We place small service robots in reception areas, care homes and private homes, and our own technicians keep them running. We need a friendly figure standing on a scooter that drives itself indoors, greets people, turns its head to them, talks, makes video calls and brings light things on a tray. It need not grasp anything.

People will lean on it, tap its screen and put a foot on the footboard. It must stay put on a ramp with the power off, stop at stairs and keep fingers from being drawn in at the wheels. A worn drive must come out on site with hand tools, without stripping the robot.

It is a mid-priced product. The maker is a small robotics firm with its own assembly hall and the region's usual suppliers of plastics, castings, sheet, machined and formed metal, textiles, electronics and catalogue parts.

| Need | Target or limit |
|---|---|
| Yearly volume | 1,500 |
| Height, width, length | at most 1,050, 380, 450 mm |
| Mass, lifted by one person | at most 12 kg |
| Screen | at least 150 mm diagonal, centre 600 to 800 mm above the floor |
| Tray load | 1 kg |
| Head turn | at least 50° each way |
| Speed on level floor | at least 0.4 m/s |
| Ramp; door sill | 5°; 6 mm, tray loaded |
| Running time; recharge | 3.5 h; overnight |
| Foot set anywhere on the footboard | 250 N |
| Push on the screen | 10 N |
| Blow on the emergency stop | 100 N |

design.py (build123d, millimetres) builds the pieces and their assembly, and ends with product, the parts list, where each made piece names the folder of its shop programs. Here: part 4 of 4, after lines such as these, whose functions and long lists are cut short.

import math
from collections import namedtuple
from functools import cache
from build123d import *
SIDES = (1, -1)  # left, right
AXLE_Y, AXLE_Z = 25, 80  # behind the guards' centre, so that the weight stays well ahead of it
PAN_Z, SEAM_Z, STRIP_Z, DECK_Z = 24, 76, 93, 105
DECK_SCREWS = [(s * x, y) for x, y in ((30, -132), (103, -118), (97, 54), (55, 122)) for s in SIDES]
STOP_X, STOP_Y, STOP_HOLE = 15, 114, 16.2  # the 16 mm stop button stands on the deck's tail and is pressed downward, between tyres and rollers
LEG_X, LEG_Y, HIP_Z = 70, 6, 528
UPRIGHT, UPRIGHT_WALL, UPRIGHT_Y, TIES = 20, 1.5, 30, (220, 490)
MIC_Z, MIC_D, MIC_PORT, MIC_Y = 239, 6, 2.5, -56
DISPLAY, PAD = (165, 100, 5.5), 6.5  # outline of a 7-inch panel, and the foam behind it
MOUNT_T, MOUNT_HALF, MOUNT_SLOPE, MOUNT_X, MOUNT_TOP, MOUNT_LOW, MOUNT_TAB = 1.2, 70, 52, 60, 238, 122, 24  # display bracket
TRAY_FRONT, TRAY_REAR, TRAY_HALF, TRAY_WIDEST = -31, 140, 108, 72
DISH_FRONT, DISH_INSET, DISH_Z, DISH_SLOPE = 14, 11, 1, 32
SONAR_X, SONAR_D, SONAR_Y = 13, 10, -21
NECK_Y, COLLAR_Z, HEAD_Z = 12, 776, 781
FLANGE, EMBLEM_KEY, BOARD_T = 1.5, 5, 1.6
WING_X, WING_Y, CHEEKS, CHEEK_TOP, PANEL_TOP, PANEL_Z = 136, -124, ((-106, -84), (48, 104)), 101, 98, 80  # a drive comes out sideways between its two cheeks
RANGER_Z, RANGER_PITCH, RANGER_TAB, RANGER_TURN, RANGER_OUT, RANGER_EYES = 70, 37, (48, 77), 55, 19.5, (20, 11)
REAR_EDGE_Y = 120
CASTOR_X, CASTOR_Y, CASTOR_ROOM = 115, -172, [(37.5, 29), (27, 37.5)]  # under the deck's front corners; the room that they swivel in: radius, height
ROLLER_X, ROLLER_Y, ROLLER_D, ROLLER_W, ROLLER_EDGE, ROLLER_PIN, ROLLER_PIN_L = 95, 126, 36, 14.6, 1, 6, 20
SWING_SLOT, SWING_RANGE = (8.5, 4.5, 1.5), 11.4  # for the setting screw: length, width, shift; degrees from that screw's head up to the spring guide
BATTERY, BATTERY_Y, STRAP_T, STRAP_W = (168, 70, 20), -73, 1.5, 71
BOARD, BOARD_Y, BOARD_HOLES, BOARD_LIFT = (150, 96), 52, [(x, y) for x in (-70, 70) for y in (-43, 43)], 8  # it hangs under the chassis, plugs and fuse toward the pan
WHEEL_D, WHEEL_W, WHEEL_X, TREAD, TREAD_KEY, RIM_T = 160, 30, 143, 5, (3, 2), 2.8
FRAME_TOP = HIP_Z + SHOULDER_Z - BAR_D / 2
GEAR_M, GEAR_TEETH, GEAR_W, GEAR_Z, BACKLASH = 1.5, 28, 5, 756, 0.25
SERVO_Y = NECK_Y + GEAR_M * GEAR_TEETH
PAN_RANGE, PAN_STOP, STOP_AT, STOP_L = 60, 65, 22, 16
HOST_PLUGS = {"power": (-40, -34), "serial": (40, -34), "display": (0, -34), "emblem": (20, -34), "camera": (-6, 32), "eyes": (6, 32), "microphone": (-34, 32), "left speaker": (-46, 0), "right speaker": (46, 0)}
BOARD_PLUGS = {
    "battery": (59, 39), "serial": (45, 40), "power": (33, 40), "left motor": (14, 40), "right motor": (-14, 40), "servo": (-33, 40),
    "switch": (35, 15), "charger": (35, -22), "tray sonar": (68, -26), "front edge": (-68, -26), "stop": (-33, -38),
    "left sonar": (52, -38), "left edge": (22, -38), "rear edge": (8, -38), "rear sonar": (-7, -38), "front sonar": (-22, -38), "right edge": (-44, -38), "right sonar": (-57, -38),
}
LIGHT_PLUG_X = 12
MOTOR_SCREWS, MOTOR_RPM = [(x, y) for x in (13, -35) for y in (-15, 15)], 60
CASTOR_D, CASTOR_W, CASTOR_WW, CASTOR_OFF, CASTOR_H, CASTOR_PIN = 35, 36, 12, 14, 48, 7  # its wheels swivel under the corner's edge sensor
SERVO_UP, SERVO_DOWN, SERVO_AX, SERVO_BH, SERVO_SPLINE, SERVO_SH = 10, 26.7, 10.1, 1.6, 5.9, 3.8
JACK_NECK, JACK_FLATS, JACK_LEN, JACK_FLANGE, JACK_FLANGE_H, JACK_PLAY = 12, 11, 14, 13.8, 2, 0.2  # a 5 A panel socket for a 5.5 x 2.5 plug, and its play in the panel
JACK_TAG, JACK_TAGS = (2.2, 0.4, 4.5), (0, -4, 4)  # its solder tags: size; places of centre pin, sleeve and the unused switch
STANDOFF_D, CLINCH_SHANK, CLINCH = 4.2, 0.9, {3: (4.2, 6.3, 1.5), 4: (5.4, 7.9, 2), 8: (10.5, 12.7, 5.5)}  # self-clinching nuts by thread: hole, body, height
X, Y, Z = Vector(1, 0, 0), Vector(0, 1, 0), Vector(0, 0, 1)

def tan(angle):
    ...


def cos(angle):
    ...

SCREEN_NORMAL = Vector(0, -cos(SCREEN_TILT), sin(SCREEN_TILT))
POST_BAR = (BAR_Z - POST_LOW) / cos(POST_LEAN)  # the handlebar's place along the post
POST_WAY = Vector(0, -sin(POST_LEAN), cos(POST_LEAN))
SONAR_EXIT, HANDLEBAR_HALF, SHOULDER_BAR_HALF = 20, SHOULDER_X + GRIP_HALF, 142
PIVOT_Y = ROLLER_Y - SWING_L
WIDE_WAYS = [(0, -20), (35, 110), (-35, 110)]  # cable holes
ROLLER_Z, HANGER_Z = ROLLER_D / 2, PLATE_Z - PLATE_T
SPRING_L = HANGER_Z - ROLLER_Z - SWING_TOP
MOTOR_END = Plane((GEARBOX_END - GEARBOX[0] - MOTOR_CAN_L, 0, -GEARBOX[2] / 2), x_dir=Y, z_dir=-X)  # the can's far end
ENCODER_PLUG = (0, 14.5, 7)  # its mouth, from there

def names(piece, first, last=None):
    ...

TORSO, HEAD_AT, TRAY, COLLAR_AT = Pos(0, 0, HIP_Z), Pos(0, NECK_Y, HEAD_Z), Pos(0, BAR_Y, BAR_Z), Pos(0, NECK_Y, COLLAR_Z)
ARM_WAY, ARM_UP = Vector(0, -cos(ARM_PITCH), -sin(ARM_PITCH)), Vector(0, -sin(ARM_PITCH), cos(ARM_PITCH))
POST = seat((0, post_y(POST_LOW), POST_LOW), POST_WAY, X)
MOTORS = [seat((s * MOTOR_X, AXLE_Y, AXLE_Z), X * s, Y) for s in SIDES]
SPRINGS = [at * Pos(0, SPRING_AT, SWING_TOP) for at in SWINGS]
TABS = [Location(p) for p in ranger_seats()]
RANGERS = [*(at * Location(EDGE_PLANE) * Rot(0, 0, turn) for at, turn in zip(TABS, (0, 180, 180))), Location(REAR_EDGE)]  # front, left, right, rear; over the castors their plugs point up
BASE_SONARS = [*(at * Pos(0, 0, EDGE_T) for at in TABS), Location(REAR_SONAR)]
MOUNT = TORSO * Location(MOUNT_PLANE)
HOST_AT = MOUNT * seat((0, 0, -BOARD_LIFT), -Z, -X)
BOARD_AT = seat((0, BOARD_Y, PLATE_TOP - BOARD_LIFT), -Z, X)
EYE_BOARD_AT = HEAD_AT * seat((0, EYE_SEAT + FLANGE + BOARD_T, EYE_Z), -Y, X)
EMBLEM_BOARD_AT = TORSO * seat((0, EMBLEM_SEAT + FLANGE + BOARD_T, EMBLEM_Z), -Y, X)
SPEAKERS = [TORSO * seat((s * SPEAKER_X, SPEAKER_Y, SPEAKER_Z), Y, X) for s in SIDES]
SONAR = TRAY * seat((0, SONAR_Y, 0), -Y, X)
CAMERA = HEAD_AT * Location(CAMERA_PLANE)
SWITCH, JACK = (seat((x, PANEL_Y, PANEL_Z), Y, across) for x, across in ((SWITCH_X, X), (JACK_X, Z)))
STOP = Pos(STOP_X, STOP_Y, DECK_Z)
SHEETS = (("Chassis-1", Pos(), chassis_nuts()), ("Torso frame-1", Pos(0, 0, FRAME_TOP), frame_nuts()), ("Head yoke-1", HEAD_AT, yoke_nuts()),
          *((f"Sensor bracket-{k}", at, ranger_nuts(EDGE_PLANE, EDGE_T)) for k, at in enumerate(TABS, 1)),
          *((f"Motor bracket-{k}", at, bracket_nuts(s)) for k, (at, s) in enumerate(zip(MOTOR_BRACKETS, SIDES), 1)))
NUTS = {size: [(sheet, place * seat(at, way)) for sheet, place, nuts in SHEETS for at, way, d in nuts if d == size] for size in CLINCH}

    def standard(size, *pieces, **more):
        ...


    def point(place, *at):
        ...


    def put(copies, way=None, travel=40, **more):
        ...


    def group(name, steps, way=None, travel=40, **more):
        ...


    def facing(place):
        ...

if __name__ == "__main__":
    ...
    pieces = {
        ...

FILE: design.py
        **standard("TAPPING 3.5x9.5", "Leg fixing screw", "Torso fixing screw", "Chest screw"),
        **standard("TAPPING 3.5x13", "Foot screw", "Leg screw", "Torso screw", "Collar screw", "Head screw"),
        **standard("TAPPING 4.2x9.5", "Post screw"),
        **standard("TAPPING 4.8x16", "Pan screw"),
    }

    def clinched(sheet):
        """The nuts in a sheet, each with the way that it comes from."""
        return [(f"Clinch nut M{d}-{k}", facing(at)) for d in CLINCH for k, (host, at) in enumerate(NUTS[d], 1) if host == sheet]

    def with_nuts(sheet):
        return [put(sheet), *(put(name, way, 15) for name, way in clinched(sheet))]

    def wheel_copies(k):
        return [f"{name}-{k}" for name in ("Axle", "Motor shaft", "Set screw", "Wheel", "Tyre", "Wheel washer", "Wheel screw")] + names("Wheel bearing inner ring", 2 * k - 1, 2 * k)

    def drive_steps(k, out):
        """A drive is built on the bench: the motor finds its place in the housing's pilot before its screws go in. It enters the closed base from the side, and leaves it so."""
        bearing, pair = lambda n: [f"Wheel bearing outer ring-{n}", f"Wheel bearing inner ring-{n}"], lambda piece: names(piece, 2 * k - 1, 2 * k)
        hub = [put(f"Bearing housing-{k}"), *group(f"axle {k}", [put(f"Axle-{k}"), put(bearing(2 * k - 1), out), put(bearing(2 * k), out)], out), put(f"Circlip-{k}", out)]
        return [
            *group(f"drive {k}", [
                *with_nuts(f"Motor bracket-{k}"), put(pair("Housing stud"), -out, 20), *group(f"hub {k}", hub, out), put(pair("Housing nut"), out),
                *group(f"gear motor {k}", [put(f"Gear motor-{k}"), put(f"Motor shaft-{k}", out)], -out), put(pair("Housing screw"), out), put(pair("Motor screw"), out), put(f"Set screw-{k}", Z)], out, 90),
            put(names("Bracket screw", 4 * k - 3, 4 * k), out, 60),
        ]

    def sensor_steps(k, out):
        look = facing(RANGERS[k - 1])
        return [*group(f"edge sensor {k}", [*with_nuts(f"Sensor bracket-{k}"), put(f"Distance sensor-{k}", look), put(names("Sensor screw", 2 * k - 1, 2 * k), look)], out),
                put(f"Base sonar-{k}", out), put(names("Sonar screw", 2 * k - 1, 2 * k), out)]

    def roller_steps(k, out):
        """The setting screw draws the arm up against its spring; on the finished robot it is turned, from below, until the roller just touches a level floor."""
        arm = [put(f"Roller arm-{k}"), put(f"Anti-tip roller-{k}", Y), put(f"Roller pin-{k}", out), put(f"Roller washer-{k}", -out), put(f"Roller nut-{k}", -out)]
        return [*(put(f"{name}-{k}", -Z, 70) for name in ("Roller bracket", "Roller bracket screw", "Spring guide", "Roller spring")),
                *group(f"roller {k}", arm, -Z), put(f"Pivot pin-{k}", out), put(f"Pivot nut-{k}", -out), put(f"Roller setting screw-{k}", -Z)]

    def wheel_steps(k, out):
        return [
            put(f"Guard back-{k}", out, 60), put(names("Guard back screw", 2 * k - 1, 2 * k), out),
            *group(f"wheel {k}", [put(f"Wheel-{k}"), put(f"Tyre-{k}", in_place="poured")], out),
            put(f"Wheel washer-{k}", out), put(f"Wheel screw-{k}", out),
            put(("Left wheel guard-1", "Right wheel guard-1")[k - 1], out, 60), put(names("Guard screw", 2 * k - 1, 2 * k), out, 50),
        ]

    def castor_steps(k):
        """A castor is screwed in from below by its hexagon, before the sensors at its corner go on."""
        castor = [put(f"Castor mount-{k}"), put(f"Castor hood-{k}", -Z), put(f"Castor wheel-{2 * k - 1}", -X), put(f"Castor wheel-{2 * k}", X), put(f"Castor spacer-{k}", Z)]
        return group(f"castor {k}", castor, -Z)

    def arm_steps(k, out):
        steps = [put(f"Arm upper shell-{k}"), put(f"Arm lower shell-{k}", -ARM_UP), put(names("Arm screw", 3 * k - 2, 3 * k), -ARM_UP, 50)]
        return [*group(f"arm {k}", steps, path=[list(ARM_WAY * 80), list(out * 120)]), put(f"Shoulder screw-{k}", -ARM_UP, 90)]

    behind_screen = -SCREEN_NORMAL
    order = [
        *with_nuts("Chassis-1"), put(names("Standoff", 1, 4), Z), put(names("Wide grommet", 1, 3), Z),
        put("Ballast plate-1", Z), put(names("Ballast screw", 1, 4), Z),
        put("Main switch-1", Y), put(["Charge jack-1", "Jack contacts-1"], Y), put("Jack nut-1", -Y),
        *castor_steps(1), *castor_steps(2), *(step for k, at in enumerate(TABS, 1) for step in sensor_steps(k, facing(at))),
        put("Distance sensor-4", -Z), put(names("Sensor screw", 7, 8), -Z), put("Base sonar-4", Y), put(names("Sensor screw", 9, 10), Y),
        *roller_steps(1, X), *roller_steps(2, -X),
        *group("uprights", [
            put("Upright foot-2"), put(names("Upright", 1, 2), Y), put(names("Crush sleeve", 1, 4), Y), put("Upright foot-1", Y),
            put(names("Upright foot bolt", 1, 4), -Y, 50), put(names("Upright nut", 1, 4), Y), put(names("Crush sleeve", 5, 8), -X)], Z, 80),
        put(names("Upright foot screw", 1, 4), Z, 60),
        put("Base board-1", -Z, 60), put(names("Board screw", 1, 4), -Z, 60),
        *group("battery", [put("Battery-1"), put("Battery pad-1", Z)], -Z), put("Battery strap-1", -Z), put(names("Strap screw", 1, 4), -Z),
        put("Post socket-1", Z), put(names("Socket screw", 1, 3), Z, 50),
        *group("deck", [put("Deck-1"), put(names("Foot", 1, 2), Z), put(names("Foot screw", 1, 4), -Z, 60),
                        *group("stop button", [put("Stop button-1"), put("Stop button head-1", Z)], Z, 50), put("Stop button nut-1", -Z, 60)], Z, 700),
        *(put(name, in_place="tied") for name in names("Cable tie", 1, 4)),
        put(names("Leg rear", 1, 2), Y, 80), put(names("Leg fixing screw", 1, 4), Y), put(names("Leg front", 1, 2), -Y, 70), put(names("Leg screw", 1, 8), Y, 80),
        # The sonar's lead comes with its grommet on it. Its plug drops down the post on the bench, and reaches the base board while the pan is off.
        *group("post", [
            put("Post-1"), put("Tray bottom-1", POST_WAY, 100), put("Post grommet-1", path=[[10, 0, 0], [0, 0, 50]]), put("Sonar-1", Z), put("Tray top-1", Z),
            put(names("Tray screw", 1, 3), Z), put(names("Tray screw", 4, 5), -Z)], POST_WAY, 150),
        put("Post screw-1", X, 160),
        put("Front strip-1", -Y, 120), put(names("Strip screw", 1, 4), -Z, 60),
        put("Pan-1", -Z, 90), put(names("Pan screw", 1, len(DECK_SCREWS)), -Z, 60),
        *drive_steps(1, X), *drive_steps(2, -X), *wheel_steps(1, X), *wheel_steps(2, -X),
        *group("chest", [
            put("Torso front-1"), put("Microphone-1", Y, 80), put("Emblem ring-1", Y, 100), put("Emblem lens-1", Y, 100), put("Emblem board-1", Y, 100), put(names("Light board screw", 1, 2), Y, 100), put("Display-1", Y, 110),
            *group("host", [put("Display bracket-1"), put(names("Standoff", 5, 8), SCREEN_NORMAL), put("Host board-1", behind_screen), put(names("Board screw", 5, 8), behind_screen), put("Display pad-1", SCREEN_NORMAL)], Y, 110),
            put(names("Display screw", 1, 4), Y, 110)], Z, 280),
        put(names("Chest screw", 1, 2), X), put(names("Chest screw", 3, 4), -X),
        *group("frame", [
            *with_nuts("Torso frame-1"), put("Shoulder bar-1", Z), put(names("Bar screw", 1, 2), Z),
            *group("servo", [put("Servo-1"), put("Servo output-1", Z)], Z), put(names("Servo screw", 1, 4), Z), put("Servo gear-1", Z), put("Servo gear screw-1", Z),
            *group("neck", [put("Collar-1"), put(["Neck bearing outer ring-1", "Neck bearing inner ring-1"], Z, 70), put(names("Keeper washer", 1, 3), Z, 70), put(names("Keeper screw", 1, 3), Z, 70), put("Neck gear-1", -Z)], Z),
            put(names("Collar screw", 1, 4), -Z, 70)], Y, 140),
        put(names("Upright bolt", 1, 2), X), put(names("Upright bolt", 3, 4), -X), put(names("Upright nut", 5, 6), -X, 15), put(names("Upright nut", 7, 8), X, 15),
        put("Neck spacer-1", Z, 70),
        *group("head", [
            put("Head front-1"), put(names("Eye lens", 1, 2), Y, 80), put("Eye board-1", Y, 80), put(names("Light board screw", 3, 4), Y, 80),
            *group("camera", [put("Camera bracket-1"), put("Camera-1", -facing(CAMERA)), put(names("Camera screw", 1, 2), -facing(CAMERA))], Y, 70), put(names("Camera bracket screw", 1, 2), Y, 60),
            *group("yoke", with_nuts("Head yoke-1"), Y, 60), put("Head rear-1", Y, 80), put(names("Head screw", 1, 4), Y, 120), put("Forehead window-1", Z),
            *(put(f"{name}-{k}", out) for k, out in ((1, X), (2, -X)) for name in ("Ear arc", "Ear", "Ear screw"))], Z, 70),
        put(names("Neck screw", 1, 2), path=[[0, 0, -85], [0, 150, 0]]),
        *arm_steps(1, X), *arm_steps(2, -X),
        put("Handlebar-1", X, 320), put("Hand cap-1", X), put("Hand cap-2", -X),
        *group("back", [put("Torso rear-1"), put(names("Speaker", 1, 2), -Y, 120), put(names("Speaker screw", 1, 4), -Y, 120)], Y, 140),
        put(names("Torso fixing screw", 1, 4), Y, 70), put(names("Torso screw", 1, 6), Y, 110),
    ]

    def lead(d, colour, *corners, to_head=False):
        """A cable from plug to plug, each corner rounded to 3.4 diameters."""
        corners = [Vector(at) for at in corners]
        ways = [(b - a).normalized() for a, b in zip(corners, corners[1:])]
        stations = [(corners[0], ways[0])]
        for at, u, v in zip(corners[1:], ways, ways[1:]):
            radius, half = 3.4 * d, u.get_angle(v) / 2
            stations += [(at - u * radius * tan(half), u), (at + (v - u).normalized() * radius * (1 / cos(half) - 1), (u + v).normalized()), (at + v * radius * tan(half), v)]
        stations.append((corners[-1], ways[-1]))
        return {"d": d, "finish": f"{colour} rubber", "through": [["head" if to_head and at.Z > GEAR_Z else "frame", [round(c, 2) for c in at], [round(c, 3) for c in way]] for at, way in stations]}

    def cores(d, colours, *corners, to_head=False):
        """Single wires side by side along one way; they start spread along x."""
        corners = [Vector(at) for at in corners]
        ways = [(b - a).normalized() for a, b in zip(corners, corners[1:])]
        shifts = [X]
        for u, v in zip(ways, ways[1:] + ways[-1:]):
            shifts.append(shifts[-1] - u * shifts[-1].dot(u + v) / u.dot(u + v))
        spread = [(k - (len(colours) - 1) / 2) * (d + 0.3) for k in range(len(colours))]
        return [lead(d, colour, *(at + shift * k for at, shift in zip(corners, shifts)), to_head=to_head) for colour, k in zip(colours, spread)]

    PAIR, LOOP, DIMMED = ("red", "black"), ("red", "red"), ("red", "yellow", "black")

    def to_board(plug, z):
        """Up into a plug of the base board from a height."""
        x, y, mouth = point(BOARD_AT, *BOARD_PLUGS[plug], BOARD_T + 6)
        return (x, y, z), (x, y, mouth)

    def drop(way, dx, dy, top, plug, low):
        """Down through a wide grommet, off its middle, and on to a plug of the base board."""
        x, y = WIDE_WAYS[way]
        return (x + dx, y + dy, top), (x + dx, y + dy, low), *to_board(plug, low)

    def from_jack(tag, side):
        """From a tag of the charge jack to its pin of the charger's plug."""
        top, low, *plug = drop(1, tag, 1.5, PANEL_Z, "charger", 34)
        return point(JACK, 0, tag, -JACK_LEN - JACK_TAG[2]), top, low, *(Vector(at) + X * side * 1.25 for at in plug)

    def to_host(plug, run):
        return [point(HOST_AT, *HOST_PLUGS[plug], BOARD_T + 6 + k) for k in (run, 0)]

    def up_leg(plug, dx, dy, low, x, top=HIP_Z + 40, y=UPRIGHT_Y - UPRIGHT / 2 - 1.9):
        """From the base board to just under the deck, and up the upright's front under its ties."""
        return *drop(0, dx, dy, 99.6, plug, low)[::-1], (x * 0.8, y + dy - 8, 99.6), (x, y, 99.6), (x, y, top)

    def from_sensor(place, run):
        return [point(place, 0, 12.4 + r, 2.5) for r in (0, run)]

    def past_sonar(k, z):
        """From a corner's edge sensor up between the transducers of the sonar over it."""
        return *from_sensor(RANGERS[k], 2), *(point(BASE_SONARS[k], 0, y, 10.5) for y in (-8, z - RANGER_Z))

    def round_battery(side, plug):
        """Under the chassis, from the nose to a plug on the base board's side."""
        x, y = BATTERY[0] / 2 + 7, BATTERY_Y - BATTERY[1] / 2 - 7
        return (side * 8, y, 46), (side * x, y, 46), (side * x, -25, 46), (side * BOARD_PLUGS["tray sonar"][0], 40, 36), *to_board(plug, 36)

    def over_chassis(side, x, z):
        """From a front corner to the dip between the uprights."""
        return (side * x, -95, z), (side * x, 60, z)

    # Rails. Battery, 11.1 V 8 Ah, through the 7.5 A fuse in its holder and the main switch: 7 A peak, 1.8 A on average. Host rail, 11.1 V 1 A; the host takes 9 to 16 V. Logic and sensors, 5 V 0.2 A from a regulator of their own.
    # Charging: a 15 V 4 A adapter at the jack, centre plus, feeds the base board's CN3703, 12.6 V 2 A, ahead of the switch; it reads the pack's thermistor. The controller senses adapter and charge, shows them on the screen, and keeps the drives off.
    # Power path: while the adapter is in, a transistor parts the pack from the robot, and host and logic run from the adapter through a diode, 14.6 V 0.8 A. The charger sees the pack alone, and ends at 0.18 A.
    # Drive rail, 11.1 V 6 A, through a soft-start transistor (1.8 A of inrush) and a 16 A relay in series: one DRV8871 for each gear motor, limited to 2.4 A, and the servo's converter, 5 V 3 A.
    # Stop button: two wires down through the chassis. It feeds the relay's coil and the transistor's driver, so either cuts all three drives without the controller, and the worm gears then hold the wheels.
    # The controller reads the button too, and stops the bridges; it tries relay and transistor singly before each start, which only the host commands.
    # Gear motors and their Hall encoders: six-core leads to the base board's bridges and interrupt inputs, slack enough to draw a drive out to its plug. No fan.
    # Neck servo: 5 V 2 A and a timer output, up the right leg. Four edge sensors: 5 V and analogue inputs. Five sonars: 5 V, trigger and echo, the tray's down the post.
    # Host: power and serial line, up the left leg. From the host: display and touch (5 V 0.5 A, flat cable), camera (USB) and eye lights through the neck, chest light, microphone, two loudspeakers.
    # The base board's ground meets the chassis at one plated hole.
    cables = [
        *cores(2.2, (*PAIR, "white"), *((BOARD_PLUGS["battery"][0], y, z) for y, z in ((BATTERY_Y + BATTERY[1] / 2, 46), (-26, 46), (-8, 35))), *to_board("battery", 35)),
        *cores(2.2, LOOP, point(SWITCH, 0, 0, -17), *drop(2, 0, 1.3, PANEL_Z, "switch", 31)),
        *(lead(1.6, colour, *from_jack(tag, side)) for colour, tag, side in zip(PAIR, JACK_TAGS, SIDES)),
        *cores(1.3, LOOP, *((STOP_X, STOP_Y, z) for z in (DECK_Z - 34, 65.5)), *drop(2, 0, 5, 65.5, "stop", 34)),
        *(lead(3, "black", *(point(at * Location(MOTOR_END), *Vector(ENCODER_PLUG) + Y * k) for k in (0, 62)), *drop(0, s * 5.6, -0.5, AXLE_Z, f"{side} motor", 34.5)) for side, at, s in zip(("left", "right"), MOTORS, SIDES)),
        lead(2, "grey", *from_sensor(BASE_SONARS[0], 8), (-18, -192, 90.4), (-18, 60, 90.4), *drop(2, 4, -4, 90.4, "front sonar", 37.5)),

        *(lead(2, "grey", *from_sensor(BASE_SONARS[k], 8), *over_chassis(s, 42, 90.4), *drop(k, s * 5, -2.5, 90.4, f"{side} sonar", 37.5)) for side, k, s in (("left", 1, 1), ("right", 2, -1))),
        lead(2, "grey", *from_sensor(BASE_SONARS[3], 17.6), (-26, 137, 50), (-24, 116, 37.5), *to_board("rear sonar", 37.5)),
        lead(1.6, "grey", *from_sensor(RANGERS[0], 4.5), (-6, -160, 33), *round_battery(-1, "front edge")),
        *(lead(1.6, "grey", *past_sonar(k, 86), (s * 142, -160, 86), (s * 100, -152, 86), *over_chassis(s, 32, 86), *drop(k, dx, -5, 86, f"{side} edge", 38.5))
          for side, k, s, dx in (("left", 1, 1, -2), ("right", 2, -1, -1))),
        lead(1.6, "grey", *from_sensor(RANGERS[3], 5.6), (0, REAR_EDGE_Y - 18, 38.5), *to_board("rear edge", 38.5)),
        lead(2, "grey", point(SONAR, SONAR_X + 4, -6.5, -3.6), point(SONAR, SONAR_X + 4, -15, -3.6), *(point(POST, x, 0, POST_BAR - SONAR_EXIT) for x in (28, 0)), point(POST, 0, 0, -19), *round_battery(1, "tray sonar")),
        *cores(1.6, PAIR, *up_leg("power", 2, 3.6, 30, LEG_X - 2), *to_host("power", 45)),
        lead(2.5, "blue", *up_leg("serial", 2, -3.6, 30, LEG_X + 2.5, HIP_Z + 20), (LEG_X, 0, 566), *to_host("serial", 62)),
        lead(2.5, "brown", *up_leg("servo", -1.6, 3.6, 30, 2.5 - LEG_X), (-42, 13, 610), (42, SERVO_Y - 6, 640), *((x, SERVO_Y + y, FRAME_TOP - SERVO_DOWN + 4) for x, y in ((42, -6), (SERVO_AX, 0)))),
        lead(0.4, "white", *(point(MOUNT, 0, 8 - MOUNT_SLOPE, z) for z in (PAD, -BOARD_LIFT - BOARD_T - 10)), *to_host("display", 4)),
        *cores(1, DIMMED, *(point(EMBLEM_BOARD_AT, -LIGHT_PLUG_X, 0, -k) for k in (6, 24)), *to_host("emblem", 16)),
        *cores(0.8, PAIR, *((0, y, HIP_Z + MIC_Z) for y in (MIC_Y + 2.7, -28)), (16, -27, 729), *to_host("microphone", 14)),
        *(core for side, at in zip(("left", "right"), SPEAKERS) for core in cores(1.3, PAIR, *(point(at, 0, 0, -k) for k in (19, 60)), *to_host(f"{side} speaker", 30))),
        lead(2.5, "black", *to_host("camera", 30)[::-1], (1.4, NECK_Y + 2, 722), (1.4, NECK_Y + 2, 830), point(CAMERA, 0, -2, -30), point(CAMERA, 0, -2, -5), to_head=True),
        *cores(1, DIMMED, *to_host("eyes", 30)[::-1], (-1.4, NECK_Y - 2, 722), (-1.4, NECK_Y - 2, 830), *(point(EYE_BOARD_AT, -LIGHT_PLUG_X, 0, -k) for k in (40, 6)), to_head=True),
    ]

    SIDE_NAMES = (("left", 1, 1), ("right", 2, -1))
    TRAY_POINT = point(TRAY, 0, TRAY_WIDEST - 22, DISH_Z)
    product = {
        "name": "Home and reception robot on a scooter base",
        "yearly": 1500,
        "pieces": pieces,
        "bodies": {
            "frame": ["Chassis-1"],
            **{f"{side} wheel": wheel_copies(k) for side, k, _ in SIDE_NAMES},
            **{f"{side} castor": [f"Castor hood-{k}"] for side, k, _ in SIDE_NAMES},
            **{f"castor wheel {k}": [f"Castor wheel-{k}"] for k in range(1, 5)},
            **{f"{side} roller arm": [f"Roller {name}-{k}" for name in ("arm", "pin", "washer", "nut")] for side, k, _ in SIDE_NAMES},
            **{f"{side} roller": [f"Anti-tip roller-{k}"] for side, k, _ in SIDE_NAMES},
            "stop button": ["Stop button head-1"],
            "servo gear": ["Servo gear-1", "Servo output-1", "Servo gear screw-1"],
            "head": ["Head yoke-1", "Head front-1", "Head rear-1", "Forehead window-1", "Eye board-1", "Camera-1", "Camera bracket-1", "Neck gear-1", "Neck spacer-1", "Neck bearing inner ring-1", *names("Head screw", 1, 4), *names("Light board screw", 3, 4),
                     *(name for name, _ in clinched("Head yoke-1")), *(f"{name}-{k}" for name in ("Eye lens", "Ear", "Ear arc", "Ear screw", "Camera screw", "Camera bracket screw", "Neck screw") for k in (1, 2))],
        },
        "joins": [
            *([f"Standoff-{k}", "Chassis-1" if k < 5 else "Display bracket-1", "press"] for k in range(1, 9)),
            *([f"Wheel bearing outer ring-{k}", f"Bearing housing-{(k + 1) // 2}", "press"] for k in range(1, 5)),
            *(join for k in (1, 2) for join in ([f"Tyre-{k}", f"Wheel-{k}", "overmould"], [f"Circlip-{k}", f"Bearing housing-{k}", "snap"], [f"Hand cap-{k}", "Handlebar-1", "glue"])),
            *([name, sheet, "press"] for sheet, *_ in SHEETS for name, _ in clinched(sheet)),  # nuts, studs and standoffs are clinched: the sheet flows into their grooves
            *([f"Housing stud-{k}", f"Motor bracket-{(k + 1) // 2}", "press"] for k in range(1, 5)),
            *([name, "Chassis-1", "snap"] for name in names("Wide grommet", 1, 3)),
            *([f"Cable tie-{k}", f"Upright-{(k + 1) // 2}", "tie"] for k in range(1, 5)),
            ["Post grommet-1", "Post-1", "snap"], ["Microphone-1", "Torso front-1", "glue"], ["Battery pad-1", "Battery-1", "glue"],
            ["Main switch-1", "Chassis-1", "snap"], ["Forehead window-1", "Head front-1", "glue"], ["Display pad-1", "Display bracket-1", "glue"],
        ],
        "joints": [
            *({"name": f"{side} wheel", "type": "hinge", "on": "frame", "moves": f"{side} wheel", "at": [s * WHEEL_X, AXLE_Y, AXLE_Z], "axis": [1, 0, 0]} for side, _, s in SIDE_NAMES),
            *({"name": f"{side} castor", "type": "hinge", "on": "frame", "moves": f"{side} castor", "at": [s * CASTOR_X, CASTOR_Y, CASTOR_H], "axis": [0, 0, 1]} for side, _, s in SIDE_NAMES),
            *({"name": f"castor wheel {n}", "type": "hinge", "on": f"{side} castor", "moves": f"castor wheel {n}", "at": [s * CASTOR_X, CASTOR_Y + CASTOR_OFF, CASTOR_D / 2], "axis": [1, 0, 0]} for side, k, s in SIDE_NAMES for n in (2 * k - 1, 2 * k)),
            *({"name": f"{side} roller arm", "type": "hinge", "on": "frame", "moves": f"{side} roller arm", "at": [s * ROLLER_X, PIVOT_Y, ROLLER_Z], "axis": [1, 0, 0], "range": [0, SWING_RANGE]} for side, _, s in SIDE_NAMES),
            *({"name": f"{side} roller", "type": "hinge", "on": f"{side} roller arm", "moves": f"{side} roller", "at": [s * ROLLER_X, ROLLER_Y, ROLLER_Z], "axis": [1, 0, 0]} for side, _, s in SIDE_NAMES),
            {"name": "stop button", "type": "slide", "on": "frame", "moves": "stop button", "at": point(STOP, 0, 0, 0), "axis": [0, 0, -1], "range": [0, 4], "holds_by": ["Stop button head-1", "Stop button-1"]},
            {"name": "head pan", "type": "hinge", "on": "frame", "moves": "head", "at": [0, NECK_Y, HEAD_Z], "axis": [0, 0, 1], "range": [-PAN_RANGE, PAN_RANGE]},
            {"name": "servo gear", "type": "hinge", "on": "frame", "moves": "servo gear", "at": [0, SERVO_Y, GEAR_Z], "axis": [0, 0, 1]},
        ],
        "stops": [{"joint": f"{side} roller arm", "at": at, "between": [f"Roller arm-{k}", f"{stop}-{k}"]} for side, k, _ in SIDE_NAMES for at, stop in ((0, "Roller setting screw"), (SWING_RANGE, "Spring guide"))],
        "springs": [{"copy": f"Roller spring-{k}", "from": [f"{side} roller arm", point(at, 0, 0, 0)], "to": ["frame", point(at, 0, 0, SPRING_L)]} for (side, k, _), at in zip(SIDE_NAMES, SPRINGS)],
        "couples": [{"follows": "servo gear", "drive": "head pan", "ratio": -1, "between": ["Servo gear-1", "Neck gear-1"]}],
        # Balance: 11 kg, 259 mm high and 50 mm ahead of the axle, so the drive wheels bear nearly three quarters. The rollers touch the floor, and each gives way only above 15 N:
        # the castors lift at 13 N on the screen or at 2.9 m/s2, where the rated torque gives 2.3. A 5 degree ramp at 0.5 m/s2 asks 20 N of the wheels' 25; at its foot the rollers rise 9 of their 10 mm.
        # At an edge it brakes to the tyres' grip, from 0.5 m/s in 75 mm; the edge sensors look 86 mm ahead of the castors, and outside the tyres' tracks. It backs only along its own track, at 0.15 m/s.
        "drives": [
            *({"joint": f"{side} wheel", "by": [f"Gear motor-{k}", f"Motor shaft-{k}"], "rated": 1.0, "peak": 2.5, "speed": 6 * MOTOR_RPM, "brake": True} for side, k, _ in SIDE_NAMES),
            {"joint": "head pan", "by": ["Servo-1", "Servo output-1"], "rated": 0.5, "peak": 1.6, "speed": 60, "brake": False},
        ],
        "rolls": {"along": [0, -1, 0], "wheels": [["left wheel", "Tyre-1"], ["right wheel", "Tyre-2"], *([f"castor wheel {k}", f"Castor wheel-{k}"] for k in range(1, 5)),
                                                  *([f"{side} roller", f"Anti-tip roller-{k}"] for side, k, _ in SIDE_NAMES)]},
        "tools": [{"on": "Tray top-1", "at": TRAY_POINT, "payload_kg": 1}],
        "carries": [{"on": ["Tray top-1"], "newtons": 10}],
        "cables": cables,
        "order": order,
        "show": [
            {"light": True, "seconds": 0.3},
            {"move": {"roll": 300}, "seconds": 1.8},
            {"move": {"head pan": PAN_RANGE}, "seconds": 1},
            {"move": {"head pan": -PAN_RANGE}, "seconds": 2},
            {"move": {"head pan": 0, "roll": 0}, "seconds": 1.8},
        ],
        "spec": {"grams": 9700, "volts": 11.1, "watts": 20, "run_hours": 3.5, "loads": [
            *({"on": "Deck-1", "newtons": 250, "way": [0, 0, -1], **at} for at in ({}, *({"at": [x, y, DECK_Z]} for x, y in ((85, -125), (76, -200), (140, -180))))),
            {"on": "Stop button-1", "newtons": 100, "way": [0, 0, -1]},
            {"on": "Display-1", "newtons": 10, "way": list(behind_screen)}]},
    }
